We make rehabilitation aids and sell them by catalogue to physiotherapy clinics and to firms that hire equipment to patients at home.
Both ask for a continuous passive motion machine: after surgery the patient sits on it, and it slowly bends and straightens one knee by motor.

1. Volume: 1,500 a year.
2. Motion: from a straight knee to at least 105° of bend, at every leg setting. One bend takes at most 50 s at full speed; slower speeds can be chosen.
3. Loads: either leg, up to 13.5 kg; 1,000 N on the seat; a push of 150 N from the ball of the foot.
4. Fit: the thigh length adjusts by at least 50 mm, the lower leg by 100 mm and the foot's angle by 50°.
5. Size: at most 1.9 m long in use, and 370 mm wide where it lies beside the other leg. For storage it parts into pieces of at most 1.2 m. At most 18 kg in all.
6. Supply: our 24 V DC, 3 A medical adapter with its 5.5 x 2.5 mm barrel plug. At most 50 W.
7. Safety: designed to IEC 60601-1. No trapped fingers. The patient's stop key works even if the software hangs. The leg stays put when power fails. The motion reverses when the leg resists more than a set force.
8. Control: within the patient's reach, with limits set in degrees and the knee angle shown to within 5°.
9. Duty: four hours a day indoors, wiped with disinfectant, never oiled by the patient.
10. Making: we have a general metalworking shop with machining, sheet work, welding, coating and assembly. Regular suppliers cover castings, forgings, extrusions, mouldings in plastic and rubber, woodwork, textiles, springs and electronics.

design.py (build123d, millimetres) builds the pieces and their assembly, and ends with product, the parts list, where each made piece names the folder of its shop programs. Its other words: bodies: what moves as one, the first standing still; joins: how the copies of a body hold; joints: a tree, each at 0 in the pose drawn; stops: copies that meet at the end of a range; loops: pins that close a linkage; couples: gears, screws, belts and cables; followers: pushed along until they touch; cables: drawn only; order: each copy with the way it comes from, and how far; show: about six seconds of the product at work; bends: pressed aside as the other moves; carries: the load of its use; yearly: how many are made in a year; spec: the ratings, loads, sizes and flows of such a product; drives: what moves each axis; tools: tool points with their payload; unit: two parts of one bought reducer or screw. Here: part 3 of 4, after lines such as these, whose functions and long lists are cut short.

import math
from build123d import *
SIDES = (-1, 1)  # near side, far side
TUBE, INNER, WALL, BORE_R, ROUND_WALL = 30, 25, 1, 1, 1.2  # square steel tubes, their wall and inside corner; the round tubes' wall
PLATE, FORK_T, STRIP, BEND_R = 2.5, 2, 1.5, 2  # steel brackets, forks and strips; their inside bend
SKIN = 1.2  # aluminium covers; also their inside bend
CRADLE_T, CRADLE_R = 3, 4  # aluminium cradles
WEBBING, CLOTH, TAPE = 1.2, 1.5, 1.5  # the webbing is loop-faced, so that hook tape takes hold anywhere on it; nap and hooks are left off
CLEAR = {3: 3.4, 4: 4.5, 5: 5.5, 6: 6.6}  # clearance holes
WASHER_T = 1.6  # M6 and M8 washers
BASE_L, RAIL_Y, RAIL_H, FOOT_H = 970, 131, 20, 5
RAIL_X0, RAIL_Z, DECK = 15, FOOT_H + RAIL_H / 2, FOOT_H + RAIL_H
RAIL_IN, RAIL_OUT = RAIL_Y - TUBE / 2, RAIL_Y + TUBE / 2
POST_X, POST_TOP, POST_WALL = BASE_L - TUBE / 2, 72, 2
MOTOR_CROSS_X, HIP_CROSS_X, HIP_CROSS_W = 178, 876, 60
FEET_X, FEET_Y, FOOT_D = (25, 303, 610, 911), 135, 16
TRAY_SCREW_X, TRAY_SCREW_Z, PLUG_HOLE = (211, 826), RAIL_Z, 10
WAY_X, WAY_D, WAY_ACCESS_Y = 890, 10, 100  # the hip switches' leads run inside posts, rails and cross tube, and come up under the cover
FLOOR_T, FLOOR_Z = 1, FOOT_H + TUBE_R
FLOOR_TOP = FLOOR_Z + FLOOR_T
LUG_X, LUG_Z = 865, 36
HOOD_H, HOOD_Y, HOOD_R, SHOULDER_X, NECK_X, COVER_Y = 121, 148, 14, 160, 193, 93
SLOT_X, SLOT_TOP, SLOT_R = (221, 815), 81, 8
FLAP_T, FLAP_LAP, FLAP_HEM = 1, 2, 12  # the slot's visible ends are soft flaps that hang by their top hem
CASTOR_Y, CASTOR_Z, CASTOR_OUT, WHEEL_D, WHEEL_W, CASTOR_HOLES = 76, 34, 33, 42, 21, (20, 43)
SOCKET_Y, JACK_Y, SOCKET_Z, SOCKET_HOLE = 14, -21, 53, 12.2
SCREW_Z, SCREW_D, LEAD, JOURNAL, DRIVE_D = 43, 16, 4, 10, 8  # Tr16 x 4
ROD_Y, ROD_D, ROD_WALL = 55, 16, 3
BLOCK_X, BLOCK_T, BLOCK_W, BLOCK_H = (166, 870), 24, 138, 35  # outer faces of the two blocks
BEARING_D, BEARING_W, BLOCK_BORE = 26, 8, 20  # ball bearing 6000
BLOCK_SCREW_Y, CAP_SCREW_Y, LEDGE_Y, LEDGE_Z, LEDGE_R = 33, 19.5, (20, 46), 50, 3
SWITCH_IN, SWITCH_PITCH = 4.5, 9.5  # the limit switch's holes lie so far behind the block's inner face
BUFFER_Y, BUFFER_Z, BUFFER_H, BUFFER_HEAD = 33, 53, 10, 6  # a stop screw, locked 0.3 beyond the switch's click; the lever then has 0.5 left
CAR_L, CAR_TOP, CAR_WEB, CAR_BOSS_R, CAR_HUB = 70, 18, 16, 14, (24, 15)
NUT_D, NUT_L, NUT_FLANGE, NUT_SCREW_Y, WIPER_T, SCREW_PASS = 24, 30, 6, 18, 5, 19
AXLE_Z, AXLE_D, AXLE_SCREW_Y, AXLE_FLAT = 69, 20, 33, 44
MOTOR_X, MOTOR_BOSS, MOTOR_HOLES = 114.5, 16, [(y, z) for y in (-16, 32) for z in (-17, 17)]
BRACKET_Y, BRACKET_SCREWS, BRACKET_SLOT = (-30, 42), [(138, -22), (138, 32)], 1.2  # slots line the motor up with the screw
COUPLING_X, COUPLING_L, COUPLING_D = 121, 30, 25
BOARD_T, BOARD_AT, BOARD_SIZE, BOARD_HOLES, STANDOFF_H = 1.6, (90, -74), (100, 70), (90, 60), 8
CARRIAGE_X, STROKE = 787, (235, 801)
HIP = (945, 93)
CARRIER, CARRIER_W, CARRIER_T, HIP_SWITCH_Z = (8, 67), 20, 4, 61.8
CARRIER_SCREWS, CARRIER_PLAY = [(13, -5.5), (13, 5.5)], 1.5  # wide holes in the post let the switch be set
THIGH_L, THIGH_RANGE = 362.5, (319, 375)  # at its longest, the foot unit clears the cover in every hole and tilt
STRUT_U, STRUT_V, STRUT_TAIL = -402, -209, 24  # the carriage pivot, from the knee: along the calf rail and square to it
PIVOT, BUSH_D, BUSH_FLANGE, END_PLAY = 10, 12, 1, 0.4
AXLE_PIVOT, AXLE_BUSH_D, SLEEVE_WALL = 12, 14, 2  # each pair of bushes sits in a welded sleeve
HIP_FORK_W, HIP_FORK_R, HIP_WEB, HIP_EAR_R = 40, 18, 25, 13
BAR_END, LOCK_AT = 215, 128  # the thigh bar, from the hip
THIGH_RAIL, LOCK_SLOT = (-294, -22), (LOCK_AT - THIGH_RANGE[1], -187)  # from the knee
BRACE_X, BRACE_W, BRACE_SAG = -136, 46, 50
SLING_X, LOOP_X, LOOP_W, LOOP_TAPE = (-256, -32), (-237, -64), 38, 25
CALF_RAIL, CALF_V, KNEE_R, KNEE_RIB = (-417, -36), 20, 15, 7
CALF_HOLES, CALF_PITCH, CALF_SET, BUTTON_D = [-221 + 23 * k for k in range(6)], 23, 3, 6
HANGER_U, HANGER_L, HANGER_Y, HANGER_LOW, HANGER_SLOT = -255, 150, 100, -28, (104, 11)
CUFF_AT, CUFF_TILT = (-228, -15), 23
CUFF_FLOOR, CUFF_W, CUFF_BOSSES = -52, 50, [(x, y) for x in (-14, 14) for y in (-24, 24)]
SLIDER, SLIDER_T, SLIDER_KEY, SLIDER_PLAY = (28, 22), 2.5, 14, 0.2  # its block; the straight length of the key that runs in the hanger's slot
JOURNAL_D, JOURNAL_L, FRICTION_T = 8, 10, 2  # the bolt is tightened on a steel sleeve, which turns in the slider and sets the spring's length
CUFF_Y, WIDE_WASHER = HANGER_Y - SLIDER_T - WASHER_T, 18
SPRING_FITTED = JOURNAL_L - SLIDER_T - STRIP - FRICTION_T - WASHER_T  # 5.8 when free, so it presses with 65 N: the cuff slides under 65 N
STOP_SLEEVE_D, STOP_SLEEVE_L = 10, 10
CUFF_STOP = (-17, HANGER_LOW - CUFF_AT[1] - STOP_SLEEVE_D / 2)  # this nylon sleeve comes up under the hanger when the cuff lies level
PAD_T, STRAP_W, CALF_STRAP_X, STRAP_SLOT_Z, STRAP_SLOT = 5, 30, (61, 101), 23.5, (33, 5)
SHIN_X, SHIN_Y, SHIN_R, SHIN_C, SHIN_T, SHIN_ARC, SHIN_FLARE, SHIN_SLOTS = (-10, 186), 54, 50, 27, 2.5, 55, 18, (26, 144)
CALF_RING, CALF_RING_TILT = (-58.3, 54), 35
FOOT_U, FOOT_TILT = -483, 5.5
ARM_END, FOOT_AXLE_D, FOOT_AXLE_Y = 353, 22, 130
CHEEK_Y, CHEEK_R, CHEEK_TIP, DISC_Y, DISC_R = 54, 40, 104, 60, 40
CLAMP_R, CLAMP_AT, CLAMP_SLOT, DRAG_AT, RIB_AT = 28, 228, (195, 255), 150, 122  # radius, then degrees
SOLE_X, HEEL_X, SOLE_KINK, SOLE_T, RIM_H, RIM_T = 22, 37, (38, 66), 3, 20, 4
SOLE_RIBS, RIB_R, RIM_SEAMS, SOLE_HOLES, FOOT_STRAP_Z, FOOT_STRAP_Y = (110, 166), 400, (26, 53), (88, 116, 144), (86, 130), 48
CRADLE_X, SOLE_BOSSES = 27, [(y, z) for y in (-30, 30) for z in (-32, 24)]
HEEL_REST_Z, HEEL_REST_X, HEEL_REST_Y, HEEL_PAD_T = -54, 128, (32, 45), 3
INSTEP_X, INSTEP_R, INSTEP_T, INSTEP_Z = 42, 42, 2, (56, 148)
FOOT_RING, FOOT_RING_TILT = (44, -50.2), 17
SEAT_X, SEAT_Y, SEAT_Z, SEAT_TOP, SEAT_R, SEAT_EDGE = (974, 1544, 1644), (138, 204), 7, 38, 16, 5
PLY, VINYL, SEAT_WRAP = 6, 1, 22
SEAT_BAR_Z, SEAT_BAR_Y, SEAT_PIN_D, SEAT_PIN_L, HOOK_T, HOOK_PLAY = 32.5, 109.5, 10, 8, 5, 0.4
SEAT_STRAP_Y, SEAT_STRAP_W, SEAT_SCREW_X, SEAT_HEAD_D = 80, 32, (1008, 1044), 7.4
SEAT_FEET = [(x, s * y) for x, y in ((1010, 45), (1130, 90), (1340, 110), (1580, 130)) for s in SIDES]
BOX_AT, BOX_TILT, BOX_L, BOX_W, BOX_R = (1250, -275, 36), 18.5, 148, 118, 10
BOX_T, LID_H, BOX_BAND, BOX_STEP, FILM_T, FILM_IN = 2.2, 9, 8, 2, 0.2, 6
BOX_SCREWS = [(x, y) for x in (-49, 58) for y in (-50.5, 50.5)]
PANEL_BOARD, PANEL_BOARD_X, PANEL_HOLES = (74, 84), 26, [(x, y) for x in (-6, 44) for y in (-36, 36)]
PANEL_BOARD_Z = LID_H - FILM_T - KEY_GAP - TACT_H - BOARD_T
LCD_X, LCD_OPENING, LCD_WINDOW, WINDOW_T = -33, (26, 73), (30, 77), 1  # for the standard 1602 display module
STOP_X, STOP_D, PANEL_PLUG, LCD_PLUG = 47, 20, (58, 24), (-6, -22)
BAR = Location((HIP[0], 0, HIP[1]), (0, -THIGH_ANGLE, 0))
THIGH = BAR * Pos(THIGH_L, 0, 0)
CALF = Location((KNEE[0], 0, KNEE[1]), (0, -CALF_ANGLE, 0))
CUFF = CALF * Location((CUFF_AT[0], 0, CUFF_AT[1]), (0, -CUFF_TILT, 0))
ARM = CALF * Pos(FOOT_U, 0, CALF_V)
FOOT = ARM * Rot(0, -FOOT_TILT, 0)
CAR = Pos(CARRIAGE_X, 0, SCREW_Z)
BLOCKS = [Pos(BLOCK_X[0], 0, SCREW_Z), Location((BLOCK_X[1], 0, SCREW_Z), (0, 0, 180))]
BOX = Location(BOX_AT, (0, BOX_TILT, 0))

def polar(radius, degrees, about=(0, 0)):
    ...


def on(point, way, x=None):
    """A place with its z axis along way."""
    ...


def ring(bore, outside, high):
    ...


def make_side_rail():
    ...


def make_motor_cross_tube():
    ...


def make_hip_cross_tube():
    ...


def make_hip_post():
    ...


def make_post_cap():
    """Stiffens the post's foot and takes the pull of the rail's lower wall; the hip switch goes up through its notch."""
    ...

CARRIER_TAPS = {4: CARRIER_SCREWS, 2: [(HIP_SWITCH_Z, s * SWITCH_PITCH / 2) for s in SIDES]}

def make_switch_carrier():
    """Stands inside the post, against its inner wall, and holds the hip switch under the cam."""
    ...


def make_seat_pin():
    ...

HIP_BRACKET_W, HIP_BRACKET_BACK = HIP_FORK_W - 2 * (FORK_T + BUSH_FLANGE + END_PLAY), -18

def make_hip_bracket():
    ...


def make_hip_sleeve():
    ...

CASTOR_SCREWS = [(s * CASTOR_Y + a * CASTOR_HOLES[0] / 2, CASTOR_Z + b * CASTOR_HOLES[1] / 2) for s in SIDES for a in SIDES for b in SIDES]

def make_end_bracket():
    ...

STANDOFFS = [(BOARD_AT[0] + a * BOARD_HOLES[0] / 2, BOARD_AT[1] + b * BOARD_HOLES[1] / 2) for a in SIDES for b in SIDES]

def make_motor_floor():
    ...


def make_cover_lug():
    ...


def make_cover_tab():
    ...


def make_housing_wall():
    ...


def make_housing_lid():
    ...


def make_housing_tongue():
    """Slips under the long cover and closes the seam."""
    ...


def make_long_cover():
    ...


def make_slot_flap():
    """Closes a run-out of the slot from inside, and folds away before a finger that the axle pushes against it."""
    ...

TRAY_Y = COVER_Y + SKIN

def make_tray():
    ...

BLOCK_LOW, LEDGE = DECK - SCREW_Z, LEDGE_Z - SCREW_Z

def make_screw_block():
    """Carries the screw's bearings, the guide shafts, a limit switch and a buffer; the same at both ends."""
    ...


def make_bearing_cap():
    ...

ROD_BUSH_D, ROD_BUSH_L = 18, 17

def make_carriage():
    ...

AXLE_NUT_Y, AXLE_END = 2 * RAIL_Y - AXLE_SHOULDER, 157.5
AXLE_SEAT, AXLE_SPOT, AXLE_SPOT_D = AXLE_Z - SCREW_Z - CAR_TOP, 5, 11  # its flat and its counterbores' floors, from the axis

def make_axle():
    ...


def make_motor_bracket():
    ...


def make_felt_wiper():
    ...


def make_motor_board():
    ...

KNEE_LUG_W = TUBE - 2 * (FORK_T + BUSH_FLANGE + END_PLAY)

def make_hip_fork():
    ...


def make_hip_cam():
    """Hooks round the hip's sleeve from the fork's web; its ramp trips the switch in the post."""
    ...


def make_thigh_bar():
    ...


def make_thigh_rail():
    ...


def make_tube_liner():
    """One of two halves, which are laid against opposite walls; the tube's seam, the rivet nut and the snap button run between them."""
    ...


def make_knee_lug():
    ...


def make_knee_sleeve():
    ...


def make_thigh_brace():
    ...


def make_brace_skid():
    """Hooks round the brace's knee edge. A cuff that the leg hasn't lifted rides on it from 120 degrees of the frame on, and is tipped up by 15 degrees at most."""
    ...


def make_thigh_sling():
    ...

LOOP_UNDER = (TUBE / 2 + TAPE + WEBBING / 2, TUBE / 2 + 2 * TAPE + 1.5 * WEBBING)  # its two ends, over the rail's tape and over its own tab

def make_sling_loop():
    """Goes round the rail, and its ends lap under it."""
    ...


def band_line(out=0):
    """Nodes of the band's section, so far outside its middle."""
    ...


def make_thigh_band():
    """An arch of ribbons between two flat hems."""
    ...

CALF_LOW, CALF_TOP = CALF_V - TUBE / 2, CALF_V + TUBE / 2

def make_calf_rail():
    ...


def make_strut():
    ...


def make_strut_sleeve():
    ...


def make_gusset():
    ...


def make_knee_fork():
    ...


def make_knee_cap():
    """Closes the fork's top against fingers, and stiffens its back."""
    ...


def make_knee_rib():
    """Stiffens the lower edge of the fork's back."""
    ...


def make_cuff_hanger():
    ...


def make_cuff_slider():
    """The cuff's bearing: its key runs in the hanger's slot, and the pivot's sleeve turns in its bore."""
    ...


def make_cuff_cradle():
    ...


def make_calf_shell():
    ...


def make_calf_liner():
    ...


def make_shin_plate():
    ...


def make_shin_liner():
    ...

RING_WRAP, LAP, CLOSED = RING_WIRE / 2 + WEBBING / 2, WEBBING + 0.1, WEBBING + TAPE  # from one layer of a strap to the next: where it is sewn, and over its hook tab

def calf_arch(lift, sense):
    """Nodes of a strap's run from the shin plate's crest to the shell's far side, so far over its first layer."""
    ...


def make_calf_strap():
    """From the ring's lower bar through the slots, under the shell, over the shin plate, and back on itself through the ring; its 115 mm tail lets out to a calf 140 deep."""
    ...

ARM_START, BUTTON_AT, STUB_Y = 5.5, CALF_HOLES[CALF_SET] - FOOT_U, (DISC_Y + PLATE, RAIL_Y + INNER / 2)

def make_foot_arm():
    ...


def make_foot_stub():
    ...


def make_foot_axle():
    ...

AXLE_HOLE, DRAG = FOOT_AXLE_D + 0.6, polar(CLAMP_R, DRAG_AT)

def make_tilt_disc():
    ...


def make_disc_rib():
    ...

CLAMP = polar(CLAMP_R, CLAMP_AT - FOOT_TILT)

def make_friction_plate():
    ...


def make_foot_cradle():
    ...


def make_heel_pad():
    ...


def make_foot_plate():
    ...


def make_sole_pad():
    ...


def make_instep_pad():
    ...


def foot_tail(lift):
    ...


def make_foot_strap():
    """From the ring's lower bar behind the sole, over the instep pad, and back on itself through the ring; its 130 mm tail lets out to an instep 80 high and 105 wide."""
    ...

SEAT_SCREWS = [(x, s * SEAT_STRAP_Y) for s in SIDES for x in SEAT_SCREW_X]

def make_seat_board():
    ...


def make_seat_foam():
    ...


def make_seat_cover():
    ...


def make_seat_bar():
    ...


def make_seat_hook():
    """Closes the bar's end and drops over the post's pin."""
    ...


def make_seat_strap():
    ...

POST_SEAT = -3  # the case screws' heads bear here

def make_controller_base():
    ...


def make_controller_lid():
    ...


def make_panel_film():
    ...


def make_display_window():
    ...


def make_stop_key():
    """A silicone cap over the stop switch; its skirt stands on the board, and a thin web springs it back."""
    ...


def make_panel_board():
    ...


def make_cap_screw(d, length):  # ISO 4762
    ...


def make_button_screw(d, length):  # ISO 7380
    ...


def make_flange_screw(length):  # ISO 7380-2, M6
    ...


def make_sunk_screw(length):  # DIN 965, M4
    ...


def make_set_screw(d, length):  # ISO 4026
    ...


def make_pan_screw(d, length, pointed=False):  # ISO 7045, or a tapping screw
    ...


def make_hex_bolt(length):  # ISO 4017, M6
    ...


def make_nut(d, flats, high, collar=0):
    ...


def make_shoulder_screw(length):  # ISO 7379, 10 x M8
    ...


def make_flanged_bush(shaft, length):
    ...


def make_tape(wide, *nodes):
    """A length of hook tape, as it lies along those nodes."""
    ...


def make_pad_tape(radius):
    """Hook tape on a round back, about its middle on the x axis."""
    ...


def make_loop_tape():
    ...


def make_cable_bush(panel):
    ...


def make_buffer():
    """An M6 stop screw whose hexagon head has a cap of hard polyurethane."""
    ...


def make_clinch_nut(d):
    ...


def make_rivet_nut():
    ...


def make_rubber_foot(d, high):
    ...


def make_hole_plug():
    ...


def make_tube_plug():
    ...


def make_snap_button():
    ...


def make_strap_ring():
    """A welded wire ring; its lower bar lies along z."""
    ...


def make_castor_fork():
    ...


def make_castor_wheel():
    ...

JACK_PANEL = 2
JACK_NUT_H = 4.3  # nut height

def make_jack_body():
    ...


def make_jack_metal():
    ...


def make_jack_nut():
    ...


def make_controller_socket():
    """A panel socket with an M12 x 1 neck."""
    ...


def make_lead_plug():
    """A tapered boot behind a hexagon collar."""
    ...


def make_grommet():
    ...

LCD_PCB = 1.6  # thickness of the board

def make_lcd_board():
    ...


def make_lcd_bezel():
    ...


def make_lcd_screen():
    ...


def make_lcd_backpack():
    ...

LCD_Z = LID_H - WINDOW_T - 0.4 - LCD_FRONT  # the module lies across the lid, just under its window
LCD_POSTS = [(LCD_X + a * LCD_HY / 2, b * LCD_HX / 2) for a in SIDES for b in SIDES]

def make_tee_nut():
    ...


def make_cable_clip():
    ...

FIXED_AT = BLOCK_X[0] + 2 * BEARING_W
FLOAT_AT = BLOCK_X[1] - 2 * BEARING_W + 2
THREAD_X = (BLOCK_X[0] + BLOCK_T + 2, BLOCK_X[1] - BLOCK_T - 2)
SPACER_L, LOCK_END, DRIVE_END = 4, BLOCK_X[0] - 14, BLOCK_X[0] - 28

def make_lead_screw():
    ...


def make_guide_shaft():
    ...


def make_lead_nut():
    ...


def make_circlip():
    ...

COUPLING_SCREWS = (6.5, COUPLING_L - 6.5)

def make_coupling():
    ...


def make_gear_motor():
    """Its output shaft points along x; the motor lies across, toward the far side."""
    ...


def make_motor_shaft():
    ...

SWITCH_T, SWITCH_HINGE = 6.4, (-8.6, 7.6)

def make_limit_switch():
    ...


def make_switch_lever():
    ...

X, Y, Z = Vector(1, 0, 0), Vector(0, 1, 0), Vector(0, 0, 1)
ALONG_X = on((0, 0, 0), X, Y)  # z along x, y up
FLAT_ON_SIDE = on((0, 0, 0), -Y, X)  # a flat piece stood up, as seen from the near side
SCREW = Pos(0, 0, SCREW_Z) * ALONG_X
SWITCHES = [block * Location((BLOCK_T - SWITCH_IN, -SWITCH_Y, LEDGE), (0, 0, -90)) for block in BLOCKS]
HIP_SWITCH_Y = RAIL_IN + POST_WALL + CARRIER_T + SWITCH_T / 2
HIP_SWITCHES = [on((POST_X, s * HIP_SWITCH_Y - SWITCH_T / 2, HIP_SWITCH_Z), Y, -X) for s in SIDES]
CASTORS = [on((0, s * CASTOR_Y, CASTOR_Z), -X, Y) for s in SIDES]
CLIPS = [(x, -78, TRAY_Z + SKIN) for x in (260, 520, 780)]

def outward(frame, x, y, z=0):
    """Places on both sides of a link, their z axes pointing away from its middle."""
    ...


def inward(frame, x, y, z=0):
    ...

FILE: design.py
def astride(frame, x, half, z=0, sense=1):
    """Places on both faces of both rails, half from each rail's middle; near side first."""
    return [frame * on((x, s * RAIL_Y + a * half, z), sense * a * Y, X) for s in SIDES for a in SIDES]


def both(frame, x=0, z=0):
    return [frame * Pos(x, s * RAIL_Y, z) for s in SIDES]


def handed(frame, x=0, y=RAIL_Y, z=0):
    """Places on both sides, their y axes pointing outward."""
    return [frame * Location((x, s * y, z), (0, 0, 90 - 90 * s)) for s in SIDES]


def flat(frame, x, y0, y1, z=0):
    """Places for a flat piece that fills y0 to y1 on each side."""
    return [frame * Pos(x, y, z) * FLAT_ON_SIDE for y in (-y0, y1)]


def copies(piece, places):
    return [place * piece for place in places]


if __name__ == "__main__":
    HERE, ACROSS = Location(), Rot(0, 0, 90)
    pivot_bush, pivot_washer, lock_nut, wide_washer = make_flanged_bush(PIVOT, 7), ring(8.4, 16, WASHER_T), make_nut(8, 13, 6.8, 2.4), ring(6.4, WIDE_WASHER, WASHER_T)
    buffers = [block * on((BLOCK_T, BUFFER_Y, BUFFER_Z - SCREW_Z), X) for block in BLOCKS]
    journal_y, display = CUFF_Y + WASHER_T, BOX * Location((LCD_X, 0, LCD_Z), (0, 0, 90))
    loops = [handed(THIGH, x)[k] for k in (0, 1) for x in LOOP_X]
    lined = [*outward(THIGH, THIGH_RAIL[0], RAIL_Y), *both(CALF, CALF_RAIL[0], CALF_V)]
    pivot_faces = lambda out: [*outward(BAR, 0, RAIL_Y + HIP_FORK_W / 2 + out), *outward(CALF, 0, RAIL_OUT + out), *outward(CAR, 0, AXLE_NUT_Y + out, AXLE_Z - SCREW_Z)]
    bearings = [SCREW * Pos(0, 0, x) for x in (BLOCK_X[0], BLOCK_X[0] + BEARING_W, FLOAT_AT)]
    under_blocks = [block * on((BLOCK_T / 2, s * BLOCK_SCREW_Y, BLOCK_LOW - WALL), -Z) for block in BLOCKS for s in SIDES]
    cover_screws = [(TRAY_SCREW_X[0], TRAY_SCREW_Z, STRIP), (TRAY_SCREW_X[1], TRAY_SCREW_Z, 0), (LUG_X, LUG_Z, PLATE)]
    lower_ring = (FOOT_RING[0], -FOOT_STRAP_Y - RING_WRAP)
    assembly = Compound(children=[
        *copies(make_side_rail(), [Location((0, s * RAIL_Y, RAIL_Z), (90 + 90 * s, 0, 0)) for s in SIDES]),  # Side rail
        Pos(MOTOR_CROSS_X, 0, RAIL_Z) * ACROSS * make_motor_cross_tube(),  # Motor cross tube-1
        Pos(HIP_CROSS_X, 0, RAIL_Z) * ACROSS * make_hip_cross_tube(),  # Hip cross tube-1
        *copies(make_hip_post(), [on((POST_X, s * RAIL_Y, 0), -s * Y, Z) for s in SIDES]),  # Hip post
        *copies(make_post_cap(), handed(HERE, POST_X, z=FOOT_H)),  # Post cap
        *copies(make_seat_pin(), inward(HERE, POST_X, RAIL_IN + POST_WALL, SEAT_BAR_Z)),  # Seat pin
        *copies(make_hip_bracket(), both(HERE, *HIP)),  # Hip bracket
        *copies(make_hip_sleeve(), outward(BAR, 0, RAIL_Y)),  # Hip sleeve
        make_end_bracket(),  # End bracket-1
        Pos(0, 0, FLOOR_Z) * make_motor_floor(),  # Motor floor-1
        *copies(make_cover_lug(), [Location((LUG_X, s * (COVER_Y - SKIN), DECK), (0, 0, 90 - 90 * s)) for s in SIDES]),  # Cover lug
        *copies(make_cover_tab(), flat(HERE, 0, COVER_Y - SKIN - STRIP, COVER_Y - SKIN)),  # Cover tab
        *copies(make_rubber_foot(FOOT_D, FOOT_H), [Pos(x, s * FEET_Y, FOOT_H) for s in SIDES for x in FEET_X]),  # Rubber foot
        *copies(make_hole_plug(), [place for x in TRAY_SCREW_X for place in outward(HERE, x, RAIL_OUT, TRAY_SCREW_Z)]),  # Hole plug
        make_housing_wall(),  # Housing wall-1
        Pos(0, 0, HOOD_H - SKIN) * make_housing_lid(),  # Housing lid-1
        make_housing_tongue(),  # Housing tongue-1
        make_long_cover(),  # Long cover-1
        *copies(make_slot_flap(), [on((x, s * (COVER_Y - SKIN - FLAP_T / 2), 0), a * Y, -a * X) * Pos(0, 0, -FLAP_T / 2) for a, x in zip(SIDES, SLOT_X) for s in SIDES]),  # Slot flap
        make_tray(),  # Tray-1
        *copies(make_clinch_nut(4), [place for x, z, under in cover_screws for place in inward(HERE, x, COVER_Y - SKIN - under, z)]),  # Cover nut
        *copies(make_button_screw(4, 6), [*[place for x in TRAY_SCREW_X for place in outward(HERE, x, TRAY_Y, TRAY_SCREW_Z)], *outward(HERE, LUG_X, COVER_Y, LUG_Z)]),  # Cover screw
        *copies(make_cable_clip(), [Pos(*point) for point in CLIPS]),  # Cable clip
        *copies(make_castor_fork(), CASTORS),  # Castor fork
        *copies(make_castor_wheel(), outward(HERE, -CASTOR_OUT, CASTOR_Y, CASTOR_Z)),  # Castor wheel
        *copies(make_button_screw(4, 8), [on((-2, y, z), -X) for y, z in CASTOR_SCREWS]),  # Castor screw
        *copies(make_clinch_nut(4), [on((SKIN + PLATE, y, z), X) for y, z in CASTOR_SCREWS]),  # Castor nut
        on((0, SOCKET_Y, SOCKET_Z), -X) * make_controller_socket(),  # Controller socket-1
        on((SKIN, SOCKET_Y, SOCKET_Z), X, Y) * make_nut(12, 18, 6),  # Socket nut-1
        on((0, JACK_Y, SOCKET_Z), -X, Z) * make_jack_body(),  # Power socket-1
        on((0, JACK_Y, SOCKET_Z), -X, Z) * make_jack_metal(),  # Power contacts-1
        on((SKIN - JACK_PANEL, JACK_Y, SOCKET_Z), -X, Z) * make_jack_nut(),  # Power socket nut-1
        on((0, SOCKET_Y, SOCKET_Z), -X) * make_lead_plug(),  # Lead plug-1
        *copies(make_screw_block(), BLOCKS),  # Screw block
        *copies(wide_washer, under_blocks),  # Block washer
        *copies(make_cap_screw(6, 12), [place * Pos(0, 0, WASHER_T) for place in under_blocks]),  # Block screw
        *copies(make_guide_shaft(), [Pos(BLOCK_X[0], s * ROD_Y, 0) * SCREW for s in SIDES]),  # Guide shaft
        *copies(make_set_screw(5, 8), [block * Pos(BLOCK_T / 2, s * ROD_Y, ROD_D / 2 + 8) for block in BLOCKS for s in SIDES]),  # Shaft screw
        *copies(ring(15.7, BEARING_D, BEARING_W), bearings),  # Bearing outer ring
        *copies(ring(JOURNAL, 15.1, BEARING_W), bearings),  # Bearing inner ring
        SCREW * Pos(0, 0, BLOCK_X[0] - PLATE) * make_bearing_cap(),  # Bearing cap-1
        *copies(make_cap_screw(4, 10), [*[on((BLOCK_X[0] - PLATE, s * CAP_SCREW_Y, SCREW_Z), -X) for s in SIDES], *[on((MOTOR_X + PLATE, y, SCREW_Z + z), X) for y, z in MOTOR_HOLES]]),  # Drive screw
        SCREW * make_lead_screw(),  # Lead screw-1
        SCREW * Pos(0, 0, BLOCK_X[0] - SPACER_L) * ring(10.1, 14, SPACER_L),  # Bearing spacer-1
        *copies(make_nut(JOURNAL, 16, 5), [SCREW * Pos(0, 0, BLOCK_X[0] - SPACER_L - 5 * n) for n in (1, 2)]),  # Screw lock nut
        SCREW * Pos(0, 0, FLOAT_AT + BEARING_W) * make_circlip(),  # Circlip-1
        SCREW * Pos(0, 0, COUPLING_X) * make_coupling(),  # Coupling-1
        *copies(make_set_screw(4, 8), [Pos(COUPLING_X + x, 0, SCREW_Z + DRIVE_D / 2 + 7) for x in COUPLING_SCREWS]),  # Coupling screw
        Pos(MOTOR_X, 0, SCREW_Z) * make_gear_motor(),  # Gear motor-1
        SCREW * Pos(0, 0, MOTOR_X) * make_motor_shaft(),  # Motor shaft-1
        make_motor_bracket(),  # Motor bracket-1
        *copies(make_clinch_nut(5), [on((x, y, FLOOR_Z), -Z) for x, y in BRACKET_SCREWS]),  # Floor nut
        *copies(make_cap_screw(5, 6), [Pos(x, y, FLOOR_TOP + PLATE) for x, y in BRACKET_SCREWS]),  # Bracket screw
        *copies(make_limit_switch(), [*SWITCHES, *HIP_SWITCHES]),  # Limit switch
        *copies(make_switch_lever(), [*SWITCHES, *HIP_SWITCHES]),  # Switch lever
        *copies(make_pan_screw(2, 12), [switch * Pos(s * SWITCH_PITCH / 2, 0, SWITCH_T) for switch in SWITCHES for s in SIDES]),  # Switch screw
        *copies(make_switch_carrier(), [on((POST_X, s * (RAIL_IN + POST_WALL + CARRIER_T / 2), 0), -s * Y, Z) for s in SIDES]),  # Switch carrier
        *copies(make_pan_screw(2, 10), [place for z, x in CARRIER_TAPS[2] for place in outward(HERE, POST_X + x, HIP_SWITCH_Y + SWITCH_T / 2, z)]),  # Hip switch screw
        *copies(make_button_screw(4, 6), [place for z, x in CARRIER_SCREWS for place in inward(HERE, POST_X + x, RAIL_IN, z)]),  # Carrier screw
        *copies(make_cable_bush(WALL), [*inward(HERE, WAY_X, RAIL_IN, RAIL_Z), Pos(WAY_X, 0, DECK)]),  # Cable bush
        *copies(make_cable_bush(POST_WALL), [on((POST_X - TUBE / 2 + POST_WALL, s * RAIL_Y, RAIL_Z), X) for s in SIDES]),  # Post bush
        *copies(make_buffer(), [place * Pos(0, 0, BUFFER_H - BUFFER_HEAD) for place in buffers]),  # Buffer
        *copies(make_nut(6, 10, 3), buffers),  # Buffer nut
        *copies(ring(3, 4.2, STANDOFF_H), [Pos(x, y, FLOOR_Z) for x, y in STANDOFFS]),  # Standoff

        Pos(*BOARD_AT, FLOOR_Z + STANDOFF_H) * make_motor_board(),  # Motor board-1
        *copies(make_pan_screw(3, 6), [Pos(x, y, FLOOR_Z + STANDOFF_H + BOARD_T) for x, y in STANDOFFS]),  # Board screw
        CAR * make_carriage(),  # Carriage-1
        *copies(make_flanged_bush(ROD_D, ROD_BUSH_L), [CAR * on((a * CAR_L / 2, s * ROD_Y, 0), a * X) for a in SIDES for s in SIDES]),  # Shaft bush
        CAR * Pos(CAR_L / 2, 0, 0) * ALONG_X * make_lead_nut(),  # Lead nut-1
        *copies(make_button_screw(5, 16), [CAR * on((CAR_L / 2 + NUT_FLANGE, s * NUT_SCREW_Y, 0), X) for s in SIDES]),  # Nut screw
        CAR * Pos(CAR_L / 2 - NUT_L - WIPER_T, 0, 0) * ALONG_X * make_felt_wiper(),  # Felt wiper-1
        Pos(CARRIAGE_X, 0, AXLE_Z) * FLAT_ON_SIDE * make_axle(),  # Axle-1
        *copies(make_cap_screw(6, 25), [Pos(CARRIAGE_X, s * AXLE_SCREW_Y, AXLE_Z + AXLE_SPOT) for s in SIDES]),  # Axle screw
        *copies(pivot_bush, [*astride(BAR, 0, HIP_BRACKET_W / 2), *astride(THIGH, 0, KNEE_LUG_W / 2)]),  # Pivot bush
        *copies(make_flanged_bush(AXLE_PIVOT, 9), astride(CALF, STRUT_U, INNER / 2, STRUT_V)),  # Axle bush
        *copies(make_shoulder_screw(HIP_FORK_W), inward(BAR, 0, RAIL_Y + HIP_FORK_W / 2)),  # Hip screw
        *copies(make_shoulder_screw(TUBE), inward(CALF, 0, RAIL_OUT)),  # Knee screw
        *copies(pivot_washer, pivot_faces(0)),  # Pivot washer
        *copies(lock_nut, pivot_faces(WASHER_T)),  # Pivot nut
        *copies(make_hip_fork(), both(BAR)),  # Hip fork
        *copies(make_hip_cam(), flat(BAR, 0, HIP_SWITCH_Y - PLATE / 2, HIP_SWITCH_Y + PLATE / 2)),  # Hip cam
        *copies(make_thigh_bar(), outward(BAR, 0, RAIL_Y)),  # Thigh bar
        *copies(make_rivet_nut(), outward(BAR, LOCK_AT, RAIL_Y + INNER / 2)),  # Rivet nut
        *copies(make_flange_screw(16), outward(BAR, LOCK_AT, RAIL_OUT)),  # Thigh lock screw
        *copies(make_thigh_rail(), outward(THIGH, 0, RAIL_Y)),  # Thigh rail
        *copies(make_tube_liner(), [rail * Rot(turn, 0, 0) for rail in lined for turn in (0, 180)]),  # Tube liner
        *copies(make_knee_lug(), both(THIGH)),  # Knee lug
        *copies(make_knee_sleeve(), outward(THIGH, 0, RAIL_Y)),  # Knee sleeve
        THIGH * Pos(BRACE_X, 0, 0) * make_thigh_brace(),  # Thigh brace-1
        THIGH * Pos(BRACE_X, 0, 0) * make_brace_skid(),  # Brace skid-1
        THIGH * make_thigh_sling(),  # Thigh sling-1
        *copies(make_sling_loop(), loops),  # Sling loop
        *copies(make_loop_tape(), [place * Pos(0, 0, TUBE / 2) for place in loops]),  # Rail tape
        *copies(make_loop_tape(), [place * Pos(0, 0, LOOP_UNDER[0] + WEBBING / 2) for place in loops]),  # Loop tab
        THIGH * make_thigh_band(),  # Thigh band-1
        *copies(make_tape(SLING_X[1] - SLING_X[0], *band_line((CLOTH + TAPE) / 2)[:3]), [place * ALONG_X for place in handed(THIGH, sum(SLING_X) / 2, 0)]),  # Band closure
        *copies(make_calf_rail(), both(CALF, 0, CALF_V)),  # Calf rail
        *copies(make_strut(), [CALF * on((STRUT_U, s * RAIL_Y, STRUT_V), Y, Z) for s in SIDES]),  # Strut
        *copies(make_strut_sleeve(), outward(CALF, STRUT_U, RAIL_Y, STRUT_V)),  # Strut sleeve
        *copies(make_gusset(), flat(CALF, 0, RAIL_OUT - PLATE, RAIL_OUT)),  # Gusset
        *copies(make_knee_fork(), both(CALF)),  # Knee fork
        *copies(make_knee_cap(), both(CALF)),  # Knee cap
        *copies(make_knee_rib(), both(CALF, CALF_RAIL[1] + FORK_T, CALF_LOW)),  # Knee rib
        *copies(make_cuff_hanger(), [CALF * Location((HANGER_U, 0, 0), (0, 0, 90 - 90 * s)) for s in SIDES]),  # Cuff hanger
        CUFF * make_cuff_cradle(),  # Cuff cradle-1
        *copies(make_clinch_nut(5), inward(CUFF, CUFF_STOP[0], CUFF_Y - CRADLE_T, CUFF_STOP[1])),  # Cuff stop nut
        *copies(ring(5.3, STOP_SLEEVE_D, STOP_SLEEVE_L), outward(CUFF, CUFF_STOP[0], CUFF_Y, CUFF_STOP[1])),  # Cuff stop sleeve
        *copies(make_button_screw(5, 16), outward(CUFF, CUFF_STOP[0], CUFF_Y + STOP_SLEEVE_L, CUFF_STOP[1])),  # Cuff stop screw
        *copies(make_cuff_slider(), outward(CALF, CUFF_AT[0], HANGER_Y, CUFF_AT[1])),  # Cuff slider
        *copies(ring(6.2, JOURNAL_D, JOURNAL_L), outward(CUFF, 0, journal_y)),  # Cuff journal
        *copies(wide_washer, [*outward(CUFF, 0, CUFF_Y), *outward(CUFF, 0, journal_y + JOURNAL_L)]),  # Cuff washer
        *copies(ring(8.4, 24, FRICTION_T), outward(CUFF, 0, HANGER_Y + STRIP)),  # Friction washer
        *copies(pivot_washer, outward(CUFF, 0, HANGER_Y + STRIP + FRICTION_T)),  # Spring seat
        *copies(ring(8.5, 12, SPRING_FITTED), inward(CUFF, 0, journal_y + JOURNAL_L)),  # Cuff spring
        *copies(make_hex_bolt(25), outward(CUFF, 0, journal_y + JOURNAL_L + WASHER_T)),  # Cuff clamp bolt
        *copies(make_nut(6, 10, 5.2, 1.8), inward(CUFF, 0, CUFF_Y - CRADLE_T)),  # Cuff nut
        CUFF * make_calf_shell(),  # Calf shell-1
        *copies(make_pan_screw(3.5, 10, True), [*[CUFF * on((x, y, CUFF_FLOOR - CRADLE_T), -Z) for x, y in CUFF_BOSSES], *[FOOT * on((CRADLE_X - CRADLE_T, y, z), -X) for y, z in SOLE_BOSSES]]),  # Shell screw
        CUFF * make_calf_liner(),  # Calf liner-1
        CUFF * make_shin_plate(),  # Shin plate-1
        CUFF * make_shin_liner(),  # Shin liner-1
        *copies(make_calf_strap(), [CUFF * Pos(x, 0, 0) for x in CALF_STRAP_X]),  # Calf strap
        *copies(make_tape(STRAP_W, *calf_arch(CLOSED / 2, -1)), [CUFF * Pos(x, 0, 0) * ALONG_X for x in CALF_STRAP_X]),  # Calf strap tab
        *copies(make_pad_tape(SHIN_R), [CUFF * on((x, 0, SHIN_C), X, Z) for x in CALF_STRAP_X]),  # Shin tape
        *copies(make_strap_ring(), [*[CUFF * on((x, *CALF_RING), X, (0, *polar(1, CALF_RING_TILT))) for x in CALF_STRAP_X], *[FOOT * Location((*lower_ring, z), (0, 0, FOOT_RING_TILT)) for z in FOOT_STRAP_Z]]),  # Strap ring
        *copies(make_foot_arm(), both(ARM)),  # Foot arm
        *copies(make_foot_stub(), outward(ARM, 0, STUB_Y[0])),  # Foot stub
        *copies(make_tilt_disc(), flat(ARM, 0, DISC_Y, STUB_Y[0])),  # Tilt disc
        *copies(make_disc_rib(), [ARM * Rot(0, -RIB_AT, 0) * on((0, s * STUB_Y[0], 0), s * Z, X) for s in SIDES]),  # Disc rib
        *copies(make_tube_plug(), outward(ARM, 0, STUB_Y[1])),  # Stub plug
        *copies(make_snap_button(), both(ARM, BUTTON_AT)),  # Snap button
        ARM * Pos(0, FOOT_AXLE_Y, 0) * FLAT_ON_SIDE * make_foot_axle(),  # Foot axle-1
        *copies(make_nut(6, 10, 5), outward(ARM, DRAG[0], STUB_Y[0], DRAG[1])),  # Drag nut
        *copies(make_hex_bolt(10), outward(ARM, DRAG[0], DISC_Y + 10, DRAG[1])),  # Drag screw
        FOOT * make_foot_cradle(),  # Foot cradle-1
        *copies(make_clinch_nut(6), inward(FOOT, CLAMP[0], CHEEK_Y - CRADLE_T, CLAMP[1])),  # Cradle nut
        *copies(make_friction_plate(), flat(FOOT, 0, CHEEK_Y, DISC_Y)),  # Friction plate
        *copies(ring(6.4, 12, WASHER_T), outward(FOOT, CLAMP[0], STUB_Y[0], CLAMP[1])),  # Clamp washer
        *copies(make_hex_bolt(20), outward(FOOT, CLAMP[0], STUB_Y[0] + WASHER_T, CLAMP[1])),  # Foot clamp bolt
        FOOT * make_foot_plate(),  # Foot plate-1
        FOOT * Pos(SOLE_X, 0, 0) * ALONG_X * make_sole_pad(),  # Sole pad-1
        FOOT * Pos(0, 0, HEEL_REST_Z) * make_heel_pad(),  # Heel pad-1
        FOOT * make_instep_pad(),  # Instep pad-1
        *copies(make_foot_strap(), [FOOT * Pos(0, 0, z) for z in FOOT_STRAP_Z]),  # Foot strap
        *copies(make_tape(STRAP_W, *foot_tail(CLOSED / 2)), [FOOT * Pos(0, 0, z) for z in FOOT_STRAP_Z]),  # Foot strap tab
        *copies(make_pad_tape(INSTEP_R), [FOOT * Pos(INSTEP_X, 0, z) for z in FOOT_STRAP_Z]),  # Instep tape
        Pos(POST_X, 0, SEAT_BAR_Z) * ACROSS * make_seat_bar(),  # Seat bar-1
        *copies(make_seat_hook(), flat(HERE, POST_X, SEAT_BAR_Y, SEAT_BAR_Y + HOOK_T, SEAT_BAR_Z)),  # Seat hook
        *copies(make_seat_strap(), [Pos(0, s * SEAT_STRAP_Y, 0) for s in SIDES]),  # Seat strap
        Pos(0, 0, SEAT_Z) * make_seat_board(),  # Seat board-1
        Pos(0, 0, SEAT_Z + PLY) * make_seat_foam(),  # Seat foam-1
        make_seat_cover(),  # Seat cover-1
        *copies(make_tee_nut(), [Pos(x, y, SEAT_Z + PLY) for x, y in SEAT_SCREWS]),  # Tee nut
        *copies(ring(6, 12, VINYL), [Pos(x, y, SEAT_Z - VINYL) for x, y in SEAT_SCREWS]),  # Seat washer
        *copies(make_sunk_screw(10), [on((x, y, SEAT_Z - VINYL - PLATE), -Z) for x, y in SEAT_SCREWS]),  # Seat screw
        *copies(make_rubber_foot(20, SEAT_Z), [Pos(x, y, SEAT_Z) for x, y in SEAT_FEET]),  # Seat foot
        BOX * make_controller_base(),  # Controller base-1
        BOX * make_controller_lid(),  # Controller lid-1
        BOX * Pos(0, 0, LID_H - FILM_T) * make_panel_film(),  # Panel film-1
        BOX * Pos(0, 0, LID_H - WINDOW_T) * make_display_window(),  # Display window-1
        display * make_lcd_board(),  # Display board-1
        display * make_lcd_bezel(),  # Display bezel-1
        display * make_lcd_screen(),  # Display screen-1
        display * make_lcd_backpack(),  # Display backpack-1
        *copies(make_pan_screw(2.2, 6.5, True), [BOX * on((x, y, LCD_Z - LCD_PCB), -Z) for x, y in LCD_POSTS]),  # Display screw
        BOX * Pos(STOP_X, 0, PANEL_BOARD_Z + BOARD_T) * make_stop_key(),  # Stop key-1
        BOX * Pos(0, 0, PANEL_BOARD_Z) * make_panel_board(),  # Panel board-1
        *copies(make_pan_screw(2.9, 9.5, True), [*[BOX * on((x, y, PANEL_BOARD_Z), -Z) for x, y in PANEL_HOLES], *[BOX * on((x, y, POST_SEAT), -Z) for x, y in BOX_SCREWS]]),  # Controller screw
        BOX * on((BOX_L / 2, 0, 0), X) * make_grommet(),  # Lead grommet-1
    ])


# ---------------------------------------------------------------- product

def made(material, finish, **more):
    return {"material": material, "finish": finish, **more}


def unit(name, material, finish, grams, **more):
    return {"bought": name, "material": material, "finish": finish, "grams": grams, **more}


def thread(male, d, pitch, start, end):
    return {"male": male, "d": d, "pitch": pitch, "from": list(start), "to": list(end)}


def each(name, *numbers):
    """Copies of a piece: all up to one number, or those listed."""
    return [f"{name}-{n}" for n in (range(1, numbers[0] + 1) if len(numbers) == 1 else numbers)]


def point(frame, x=0, y=0, z=0):
    return [round(v, 3) for v in (frame * Pos(x, y, z)).position]


def way(frame, x=0, y=0, z=0):
    return [round(v, 6) for v in (frame * Pos(x, y, z)).position - frame.position]


STEEL, ALU_SHEET, ALU = "mild steel S235", "aluminium 5052-H32", "aluminium 6061-T6"
WHITE, WHITE_PLASTIC, BLUE, GREY = "#f4f4f2 paint", "#f4f4f2 plastic", "#2f66c4 foam", "#85857e fabric"
MADE = {
    **{name: made(STEEL, WHITE) for name in ("Side rail", "Motor cross tube", "Hip cross tube", "Hip post", "Post cap", "Seat pin", "Hip bracket", "End bracket", "Motor floor", "Cover lug", "Cover tab", "Hip fork", "Thigh bar",
                                             "Thigh rail", "Knee lug", "Thigh brace", "Calf rail", "Strut", "Gusset", "Knee fork", "Knee cap", "Knee rib", "Cuff hanger", "Foot arm", "Foot stub", "Tilt disc", "Disc rib",
                                             "Foot axle", "Seat bar", "Seat hook", "Seat strap")},
    **{name: made(ALU_SHEET, WHITE) for name in ("Housing wall", "Housing lid", "Housing tongue", "Long cover", "Tray", "Cuff cradle", "Foot cradle")},
    **{name: made("ABS", WHITE_PLASTIC) for name in ("Calf shell", "Shin plate", "Foot plate", "Instep pad", "Controller base", "Controller lid")},
    **{name: made("foam", BLUE) for name in ("Calf liner", "Shin liner", "Sole pad")},
    **{name: made("fabric", GREY) for name in ("Sling loop", "Thigh band", "Calf strap", "Foot strap")},
    "Screw block": made(ALU, "black anodised aluminium"), "Carriage": made("aluminium 6063-T6", "black anodised aluminium"), "Axle": made("aluminium 7075-T6", "aluminium"),
    "Bearing cap": made(STEEL, "zinc steel"), "Motor bracket": made(STEEL, "zinc steel"), "Felt wiper": made("felt", "grey felt"),
    "Tube liner": made("PA6", WHITE_PLASTIC), "Friction plate": made("acetal (POM)", WHITE_PLASTIC),
    "Thigh sling": made("fabric", "#5c5c5e fabric"), "Heel pad": made("foam", "#7a7a7a foam"),
    "Seat board": made("plywood", "plywood"), "Seat foam": made("foam", "#e8e0c0 foam"), "Seat cover": made("leather", "#4dbfb8 plastic"),
    "Panel film": made("PC", "#242628 plastic"), "Display window": made("PC", "clear"), "Stop key": made("silicone", "#e0502c rubber"),
    "Motor board": made("FR4", "green"), "Panel board": made("FR4", "green"),
    **{name: made(STEEL, WHITE) for name in ("Hip sleeve", "Knee sleeve", "Strut sleeve", "Hip cam")},
    "Switch carrier": made(STEEL, "zinc steel"), "Slot flap": made("rubber EPDM", "#f4f4f2 rubber"), "Brace skid": made("PET", WHITE_PLASTIC), "Cuff slider": made("acetal (POM)", WHITE_PLASTIC),
}
STANDARD = {
    "Rubber foot": "FOOT 16x5", "Seat foot": "FOOT 20x7", "Buffer nut": "ISO4035 M6", "Cover nut": "CLINCH M4", "Castor nut": "CLINCH M4", "Floor nut": "CLINCH M5", "Cradle nut": "CLINCH M6", "Standoff": "STANDOFF M3x8",
    "Cover screw": "ISO7380 M4x6", "Castor screw": "ISO7380 M4x8", "Nut screw": "ISO7380 M5x16",
    "Block screw": "ISO4762 M6x12", "Drive screw": "ISO4762 M4x10", "Bracket screw": "ISO4762 M5x6", "Axle screw": "ISO4762 M6x25", "Shaft screw": "ISO4026 M5x8", "Coupling screw": "ISO4026 M4x8",
    "Switch screw": "ISO7045 M2x12", "Board screw": "ISO7045 M3x6", "Shell screw": "TAPPING 3.5x10", "Controller screw": "TAPPING 2.9x9.5",
    "Cuff clamp bolt": "ISO4017 M6x25", "Cuff nut": "ISO7040 M6", "Foot clamp bolt": "ISO4017 M6x20", "Drag screw": "ISO4017 M6x10", "Socket nut": "ISO4035 M12x1", "Screw lock nut": "ISO4035 M10x1", "Pivot nut": "ISO7040 M8",
    "Pivot washer": "ISO7089 M8", "Clamp washer": "ISO7089 M6", "Bearing outer ring": "BEARING 6000", "Bearing inner ring": "BEARING 6000",
    "Cuff stop nut": "CLINCH M5", "Cuff stop screw": "ISO7380 M5x16", "Display screw": "TAPPING 2.2x6.5",
    "Spring seat": "ISO7089 M8", "Hip switch screw": "ISO7045 M2x10", "Carrier screw": "ISO7380 M4x6",
}
MOTOR_RPM, MOTOR_TORQUE, MOTOR_AMPS, LIMIT_AMPS, SCREW_EFFICIENCY = 200, 0.9, 2, 2, 0.35
MOTOR = f"worm gear motor 24 V 35 W, 15:1, {MOTOR_RPM} rpm, {MOTOR_TORQUE} N m, {MOTOR_AMPS} A, with Hall encoder"
SCREW_SET = "lead screw Tr16 x 4 with flanged bronze nut, ends machined, journals 10 k5"
CASTOR, SWITCH = "fixed castor 42 x 21, plate 30 x 52, 20 kg", "subminiature microswitch with roller lever, 20 x 10, 5 A"
JACK, DISPLAY = "DC barrel socket, panel 5.5 x 2.5, M12, 24 V 5 A", "LCD module with I2C backpack 1602, 16 x 2, 80 x 36, 5 V"
NECK = [thread(True, 12, 1, (0, 0, -14), (0, 0, 0))]
SHOULDER_THREAD = [thread(True, 8, 1.25, (0, 0, -2.8), (0, 0, -13))]
UNITS = {
    "Gear motor": unit(MOTOR, "zinc alloy", "dark grey paint", 720, threads=[thread(False, 4, 0.7, (0, y, z), (-8, y, z)) for y, z in MOTOR_HOLES]),
    "Motor shaft": unit(MOTOR, "steel", "steel", 18),
    "Lead screw": unit(SCREW_SET, "steel C45", "blackened steel", 860, threads=[thread(True, SCREW_D, LEAD, (0, 0, THREAD_X[0]), (0, 0, THREAD_X[1])), thread(True, JOURNAL, 1, (0, 0, LOCK_END), (0, 0, BLOCK_X[0] - 2))]),
    "Lead nut": unit(SCREW_SET, "bronze", "bronze", 110, threads=[thread(False, SCREW_D, LEAD, (0, 0, -NUT_L), (0, 0, NUT_FLANGE))]),
    "Coupling": unit("jaw coupling 25 x 30, bores 8 and 8, 5 N m", "aluminium", "aluminium", 32, threads=[thread(False, 4, 0.7, (0, DRIVE_D / 2, z), (0, COUPLING_D / 2, z)) for z in COUPLING_SCREWS]),
    "Guide shaft": unit("hollow linear shaft 16 h8, wall 3, hard anodised aluminium, 704 long", "aluminium 6061-T6", "#3a3a3c anodised aluminium", 233),
    "Shaft bush": unit("flanged plain bush 16 x 18 x 17, flange 24, plastic", "filled pa6 with solid lubricant", "dark grey plastic", 1.6),
    "Pivot bush": unit("flanged plain bush 10 x 12 x 7, flange 18, plastic", "filled pa6 with solid lubricant", "light grey plastic", 0.56),
    "Axle bush": unit("flanged plain bush 12 x 14 x 9, flange 20, plastic", "filled pa6 with solid lubricant", "light grey plastic", 0.77),
    "Buffer": unit("stop screw M6 x 16, hexagon head with polyurethane cap, 95 Shore A", "zinc steel", "zinc steel", 5.6, threads=[thread(True, 6, 1, (0, 0, 0), (0, 0, -16))]),
    "Bearing spacer": unit("spacer ring 10 x 14 x 4, ground", "steel", "steel", 2.3),
    "Circlip": unit("shaft circlip DIN 471 10 x 1, groove 9.6 x 1.1", "spring steel", "blackened spring steel", 0.43),
    "Hip screw": unit("shoulder screw 10 x 40, M8, ISO 7379, 12.9", "alloy steel 12.9", "zinc steel", 39, threads=SHOULDER_THREAD),
    "Knee screw": unit("shoulder screw 10 x 30, M8, ISO 7379, 12.9", "alloy steel 12.9", "zinc steel", 32.7, threads=SHOULDER_THREAD),
    "Thigh lock screw": unit("flanged button head screw M6 x 16, ISO 7380-2, 10.9", "alloy steel 10.9", "zinc steel", 4.7, threads=[thread(True, 6, 1, (0, 0, 0), (0, 0, -16))]),
    **{name: unit("large or penny washer ISO7093 M6, 18 x 1.6, zinc steel", "mild steel", "zinc steel", 2.8) for name in ("Block washer", "Cuff washer")},
    "Friction washer": unit("plastic washer M8, 8.4 x 24 x 2, wide, nylon", "pa66", "white plastic", 0.91),
    "Cuff spring": unit(f"multi-turn wave spring 12 x 8.5, 19 N/mm, 5.8 free, pressed to {SPRING_FITTED:.1f}: 65 N", "spring steel", "spring steel", 0.45),
    "Cuff journal": unit("spacer sleeve for M6, 6.2 x 8 x 10, stainless steel", "stainless steel 303", "stainless steel", 1.6),
    "Cuff stop sleeve": unit("round spacer M5 x 10, bore 5.3, outside 10, nylon", "pa6", "white plastic", 0.64),
    **{name: unit(f"snap-in cable grommet for a 10 mm hole, bore 7, {panel} mm panel, nylon", "pa66", "black plastic", 0.3) for name, panel in (("Cable bush", WALL), ("Post bush", POST_WALL))},
    # Hook-and-loop tape holds 8 N a square centimetre in shear: 75 N on a sling loop, which carries 30 to 40, and 80 N or more on a strap's tail, which its ring doubles
    "Calf strap tab": unit("sew-on hook tape, 30 wide, cut to 36", "nylon fabric", GREY, 0.4), "Foot strap tab": unit("sew-on hook tape, 30 wide, cut to 34", "nylon fabric", GREY, 0.4),
    "Loop tab": unit("sew-on hook tape, 25 wide, cut to 38", "nylon fabric", GREY, 0.3), "Rail tape": unit("self-adhesive hook tape, 25 wide, cut to 38", "nylon fabric", GREY, 0.5),
    **{name: unit("self-adhesive hook tape, 30 wide, cut to 50", "nylon fabric", GREY, 0.8) for name in ("Shin tape", "Instep tape")},
    "Band closure": unit("sew-on hook-and-loop tape, both halves, 50 wide, cut to 224", "nylon fabric", "#a8a8a4 fabric", 7),
    "Seat screw": unit("countersunk screw M4 x 10, DIN 965, cross recess", "zinc steel", "zinc steel", 1.1, threads=[thread(True, 4, 0.7, (0, 0, -2.2), (0, 0, -10))]),
    "Seat washer": unit("shim washer DIN 988, 6 x 12 x 1", "steel", "steel", 0.67),
    "Rivet nut": unit("knurled blind rivet nut M6, flat head 13 x 1.5, steel", "zinc steel", "zinc steel", 4, threads=[thread(False, 6, 1, (0, 0, -7), (0, 0, -13.5))]),
    "Drag nut": unit("hexagon weld nut M6, DIN 929, plain steel", "mild steel", WHITE, 2.3, threads=[thread(False, 6, 1, (0, 0, 0), (0, 0, 5))]),
    "Tee nut": unit("tee nut M4 x 8, four prongs, steel", "mild steel", "zinc steel", 2, threads=[thread(False, 4, 0.7, (0, 0, -6.9), (0, 0, 1.1))]),
    "Snap button": unit("tube snap button 6 mm, single, for 25 mm square tube", "spring steel", "zinc steel", 4, flexible=True),
    "Strap ring": unit("rectangular webbing ring 34 x 18, wire 3, welded", "steel", "nickel", 6),
    "Hole plug": unit("hole plug 10 mm, flat head 13, panel 0.8 to 3.2", "pa66", "black plastic", 0.48),
    "Stub plug": unit("ribbed tube end plug for tube dia. 25 x 1-2.5", "polyethylene", WHITE_PLASTIC, 2.5, flexible=True),
    "Cable clip": unit("self-adhesive cable clip 16 x 16, for 4 mm", "pa66", "white plastic", 0.8),
    "Castor fork": unit(CASTOR, "steel", "#4a4846 paint", 48), "Castor wheel": unit(CASTOR, "TPE on polypropylene", "#a4a4a6 rubber", 24),
    "Limit switch": unit(SWITCH, "pbt", "black plastic", 1.6), "Switch lever": unit(SWITCH, "stainless steel 301", "stainless steel", 0.25),
    "Power socket": unit(JACK, "pa6, glass-filled", "black plastic", 2.01, threads=NECK), "Power contacts": unit(JACK, "brass, nickel-plated", "nickel", 0.55),
    "Power socket nut": unit(JACK, "brass, nickel-plated", "nickel", 2.07, threads=[thread(False, 12, 1, (0, 0, -JACK_PANEL - JACK_NUT_H), (0, 0, -JACK_PANEL))]),
    "Controller socket": unit("circular panel socket, 7 pins, keyed, M12, 2 A", "pa6, glass-filled", "black plastic", 4, threads=NECK),
    "Lead plug": unit("moulded circular plug, 7 pins, keyed, on its lead", "PVC", "black rubber", 9),
    "Lead grommet": unit("moulded strain relief for a 4.5 mm lead", "PVC", "grey rubber", 0.6),
    "Display board": unit(DISPLAY, "glass-filled epoxy board", "green", 8.8), "Display bezel": unit(DISPLAY, "mild steel", "black", 8),
    "Display screen": unit(DISPLAY, "glass and acrylic light guide", "#2c3438 plastic", 15.2), "Display backpack": unit(DISPLAY, "epoxy board with parts", "black", 6),
}
PIECES = {**{name: {"folder": name.lower().replace(" ", "_"), **piece} for name, piece in MADE.items()}, **{name: {"bought": size} for name, size in STANDARD.items()}, **UNITS}

LEVERS = {"home lever": "Carriage-1", "end lever": "Carriage-1", "near hip lever": "Hip cam-1", "far hip lever": "Hip cam-2"}  # and what presses each
BODIES = {
    "frame": [],
    "screw": ["Lead screw-1", *each("Bearing inner ring", 3), "Bearing spacer-1", *each("Screw lock nut", 2), "Circlip-1", "Coupling-1", *each("Coupling screw", 2), "Motor shaft-1"],
    "carriage": ["Carriage-1", *each("Shaft bush", 4), "Lead nut-1", *each("Nut screw", 2), "Felt wiper-1", "Axle-1", *each("Axle screw", 2), *each("Pivot washer", 5, 6), *each("Pivot nut", 5, 6)],
    "thigh bars": [*each("Hip fork", 2), *each("Hip cam", 2), *each("Thigh bar", 2), *each("Rivet nut", 2), *each("Thigh lock screw", 2), *each("Hip screw", 2), *each("Pivot washer", 2), *each("Pivot nut", 2)],
    "thigh": [*each("Thigh rail", 2), *each("Tube liner", 4), *each("Knee lug", 2), *each("Knee sleeve", 2), *each("Pivot bush", 5, 6, 7, 8), "Thigh brace-1", "Brace skid-1",
              "Thigh sling-1", *each("Sling loop", 4), *each("Rail tape", 4), *each("Loop tab", 4), "Thigh band-1", *each("Band closure", 2)],
    "calf": [*[copy for name in ("Calf rail", "Strut", "Strut sleeve", "Gusset", "Knee fork", "Knee cap", "Knee rib", "Cuff hanger", "Knee screw") for copy in each(name, 2)],
             *each("Tube liner", 5, 6, 7, 8), *each("Axle bush", 4), *each("Pivot washer", 3, 4), *each("Pivot nut", 3, 4)],
    "cuff sliders": each("Cuff slider", 2),
    "cuff": ["Cuff cradle-1", *each("Cuff washer", 4), "Calf shell-1", *each("Shell screw", 4), "Calf liner-1", "Shin plate-1", "Shin liner-1",
             *[copy for name in ("Cuff stop nut", "Cuff stop sleeve", "Cuff stop screw", "Cuff journal", "Friction washer", "Spring seat", "Cuff spring", "Cuff clamp bolt", "Cuff nut",
                                 "Calf strap", "Calf strap tab", "Shin tape", "Strap ring") for copy in each(name, 2)]],
    "foot arms": [*[copy for name in ("Foot arm", "Foot stub", "Tilt disc", "Disc rib", "Stub plug", "Snap button", "Drag nut", "Drag screw") for copy in each(name, 2)], "Foot axle-1"],
    "foot": ["Foot cradle-1", *each("Cradle nut", 2), *each("Clamp washer", 2), *each("Friction plate", 2), *each("Foot clamp bolt", 2), "Foot plate-1", *each("Shell screw", 5, 6, 7, 8),
             "Sole pad-1", "Heel pad-1", "Instep pad-1", *each("Instep tape", 2), *each("Foot strap", 2), *each("Foot strap tab", 2), *each("Strap ring", 3, 4)],
    "near wheel": ["Castor wheel-1"], "far wheel": ["Castor wheel-2"], **{name: [f"Switch lever-{n}"] for n, name in enumerate(LEVERS, 1)},
}

LOCKED = {"thigh length": 0}  # its screws are tight while the carriage runs
LEG_OUT = {"carriage": -400}  # lengths and angles are set with the carriage run out toward the motor
SLOT_PLAY = (CLEAR[6] - 6) / 2
# The frame's angle is not the knee's. The user's hip lies on the seat, 100 to 170 behind the hip pivots and 40 above them, and the ankle rides above the calf rail.
# With the thigh at 319 to 330, for most adults, the frame shows 19 to 23 degrees at home; the sling's knee edge then lies 67 to 58 under the leg's axis, half a thigh's depth, and the leg is straight.
# The stroke ends at whichever comes first, the end switch or a hip switch: at x = 752, 767 and 788 with the thigh at 319, 330 and 345, and at 801 from 355 on, as drawn.
JOINTS = [
    {"name": "carriage", "type": "slide", "on": "frame", "moves": "carriage", "at": point(CAR), "axis": [1, 0, 0], "range": [x - CARRIAGE_X for x in STROKE], "after": LOCKED},
    {"name": "screw", "type": "hinge", "on": "frame", "moves": "screw", "at": [FIXED_AT, 0, SCREW_Z], "axis": [1, 0, 0]},
    {"name": "hip", "type": "hinge", "on": "frame", "moves": "thigh bars", "at": point(BAR), "axis": [0, -1, 0]},
    {"name": "thigh length", "type": "slide", "on": "thigh bars", "moves": "thigh", "at": point(BAR, LOCK_AT), "axis": way(BAR, 1), "range": [THIGH_RANGE[0] - THIGH_L, THIGH_RANGE[1] + SLOT_PLAY - THIGH_L],
     "after": LEG_OUT, "holds_by": ["Thigh lock screw-1", "Thigh rail-1"]},
    {"name": "knee", "type": "hinge", "on": "thigh", "moves": "calf", "at": point(CALF), "axis": [0, -1, 0]},
    # The cuff floats on light friction pivots. It lies on its stops under a straight leg, and tips up by some 23 degrees as the user's knee rises above the frame's; without a leg, the brace's skid tips it.
    {"name": "cuff slide", "type": "slide", "on": "calf", "moves": "cuff sliders", "at": point(CUFF), "axis": way(CALF, 1),
     "range": [HANGER_U + s * ((HANGER_SLOT[0] - SLIDER_KEY) / 2 + SLIDER_PLAY) - CUFF_AT[0] for s in SIDES], "after": LEG_OUT | LOCKED, "holds_by": ["Friction washer-1", "Cuff hanger-1"]},
    {"name": "cuff tilt", "type": "hinge", "on": "cuff sliders", "moves": "cuff", "at": point(CUFF), "axis": [0, -1, 0], "range": [-CUFF_TILT, 2 * math.degrees(math.atan(CUFF_STOP[0] / CUFF_STOP[1])) - CUFF_TILT],
     "after": LEG_OUT | LOCKED, "holds_by": ["Cuff washer-1", "Cuff slider-1"]},
    {"name": "calf length", "type": "slide", "on": "calf", "moves": "foot arms", "at": point(ARM), "axis": way(CALF, -1), "range": [FOOT_U + INNER / 2 - CALF_RAIL[0], CALF_SET * CALF_PITCH],
     "after": LEG_OUT | LOCKED, "holds_by": ["Snap button-1", "Calf rail-1"], "comes_out": True},
    {"name": "foot tilt", "type": "hinge", "on": "foot arms", "moves": "foot", "at": point(ARM), "axis": [0, -1, 0], "range": [end + s * math.degrees(SLOT_PLAY / CLAMP_R) - CLAMP_AT for s, end in zip(SIDES, CLAMP_SLOT)],
     "holds_by": ["Clamp washer-1", "Tilt disc-1"]},
    *[{"name": name, "type": "hinge", "on": "frame", "moves": name, "at": [-CASTOR_OUT, s * CASTOR_Y, CASTOR_Z], "axis": [0, 1, 0]} for s, name in zip(SIDES, ("near wheel", "far wheel"))],
    *[{"name": name, "type": "hinge", "on": "frame", "moves": name, "at": point(switch, *SWITCH_HINGE, SWITCH_T / 2), "axis": way(switch, 0, 0, -1), "range": [0, 10.5]} for switch, name in zip([*SWITCHES, *HIP_SWITCHES], LEVERS)],
]

RANGE = {joint["name"]: joint.get("range") for joint in JOINTS}

STOPS = {
    "carriage": zip(RANGE["carriage"], [["Carriage-1", buffer] for buffer in each("Buffer", 2)]),
    "thigh length": zip(RANGE["thigh length"], [["Hip fork-1", "Thigh rail-1"], ["Thigh lock screw-1", "Thigh rail-1"]]),
    "cuff slide": zip(RANGE["cuff slide"], 2 * [["Cuff slider-1", "Cuff hanger-1"]]),
    "cuff tilt": zip(RANGE["cuff tilt"], 2 * [["Cuff stop sleeve-1", "Cuff hanger-1"]]),
    "calf length": zip(RANGE["calf length"], [["Foot stub-1", "Calf rail-1"]]),
    "foot tilt": zip(RANGE["foot tilt"], 2 * [["Foot clamp bolt-1", "Tilt disc-1"]]),
}


def join(kind, piece, *others):
    return [[piece, other, kind] for other in others]


def pairs(kind, pieces, others):
    """Joins each piece to its own other; neighbours share one where the others are fewer."""
    return [[piece, others[k * len(others) // len(pieces)], kind] for k, piece in enumerate(pieces)]


def twins(kind, *names):
    """The same join on the near and the far side, from the first piece to each of the others."""
    return [[f"{names[0]}-{n}", f"{other}-{n}", kind] for n in (1, 2) for other in names[1:]]


JOINS = [
    # MIG welds in steel, TIG in the aluminium housing
    *[seam for rail in each("Side rail", 2) for seam in join("weld", rail, "Motor cross tube-1", "Hip cross tube-1", "End bracket-1", "Motor floor-1")],
    *twins("weld", "Hip post", "Side rail", "Post cap", "Seat pin", "Hip bracket"), *join("weld", "Motor floor-1", "End bracket-1", "Motor cross tube-1"), *join("weld", "Hip cross tube-1", *each("Cover lug", 2)),
    *join("weld", "Motor cross tube-1", *each("Cover tab", 2)), *join("weld", "Housing lid-1", "Housing wall-1", "Housing tongue-1"),
    *twins("weld", "Hip fork", "Thigh bar", "Hip cam"), *twins("weld", "Thigh rail", "Knee lug"), *join("weld", "Thigh brace-1", *each("Thigh rail", 2)),
    *twins("weld", "Calf rail", "Strut", "Gusset", "Knee fork", "Cuff hanger"), *twins("weld", "Gusset", "Strut"), *twins("weld", "Knee fork", "Knee cap", "Knee rib"),
    *twins("weld", "Foot stub", "Foot arm", "Tilt disc", "Disc rib"), *twins("weld", "Tilt disc", "Disc rib", "Drag nut"),
    *twins("weld", "Hip sleeve", "Hip bracket"), *twins("weld", "Knee sleeve", "Knee lug"), *twins("weld", "Strut sleeve", "Strut"),
    *join("weld", "Seat bar-1", *each("Seat hook", 2), *each("Seat strap", 2)),
    *pairs("press", each("Cover nut", 6), [*each("Cover tab", 2), *2 * ["Long cover-1"], *each("Cover lug", 2)]), *join("press", "End bracket-1", *each("Castor nut", 8)),
    *join("press", "Motor floor-1", *each("Floor nut", 2), *each("Standoff", 4)),
    *join("press", "Foot cradle-1", *each("Cradle nut", 2)), *join("press", "Cuff cradle-1", *each("Cuff stop nut", 2)),
    *join("press", "Lead screw-1", *each("Bearing inner ring", 3)),
    *join("press", "Carriage-1", *each("Shaft bush", 4)), *pairs("press", each("Pivot bush", 8), [*each("Hip sleeve", 2), *each("Knee sleeve", 2)]), *pairs("press", each("Axle bush", 4), each("Strut sleeve", 2)),
    *twins("press", "Stub plug", "Foot stub"), *join("press", "Seat board-1", *each("Tee nut", 4)),
    *join("press", "Lead plug-1", "Controller socket-1"),  # a keyed plug that its contacts hold
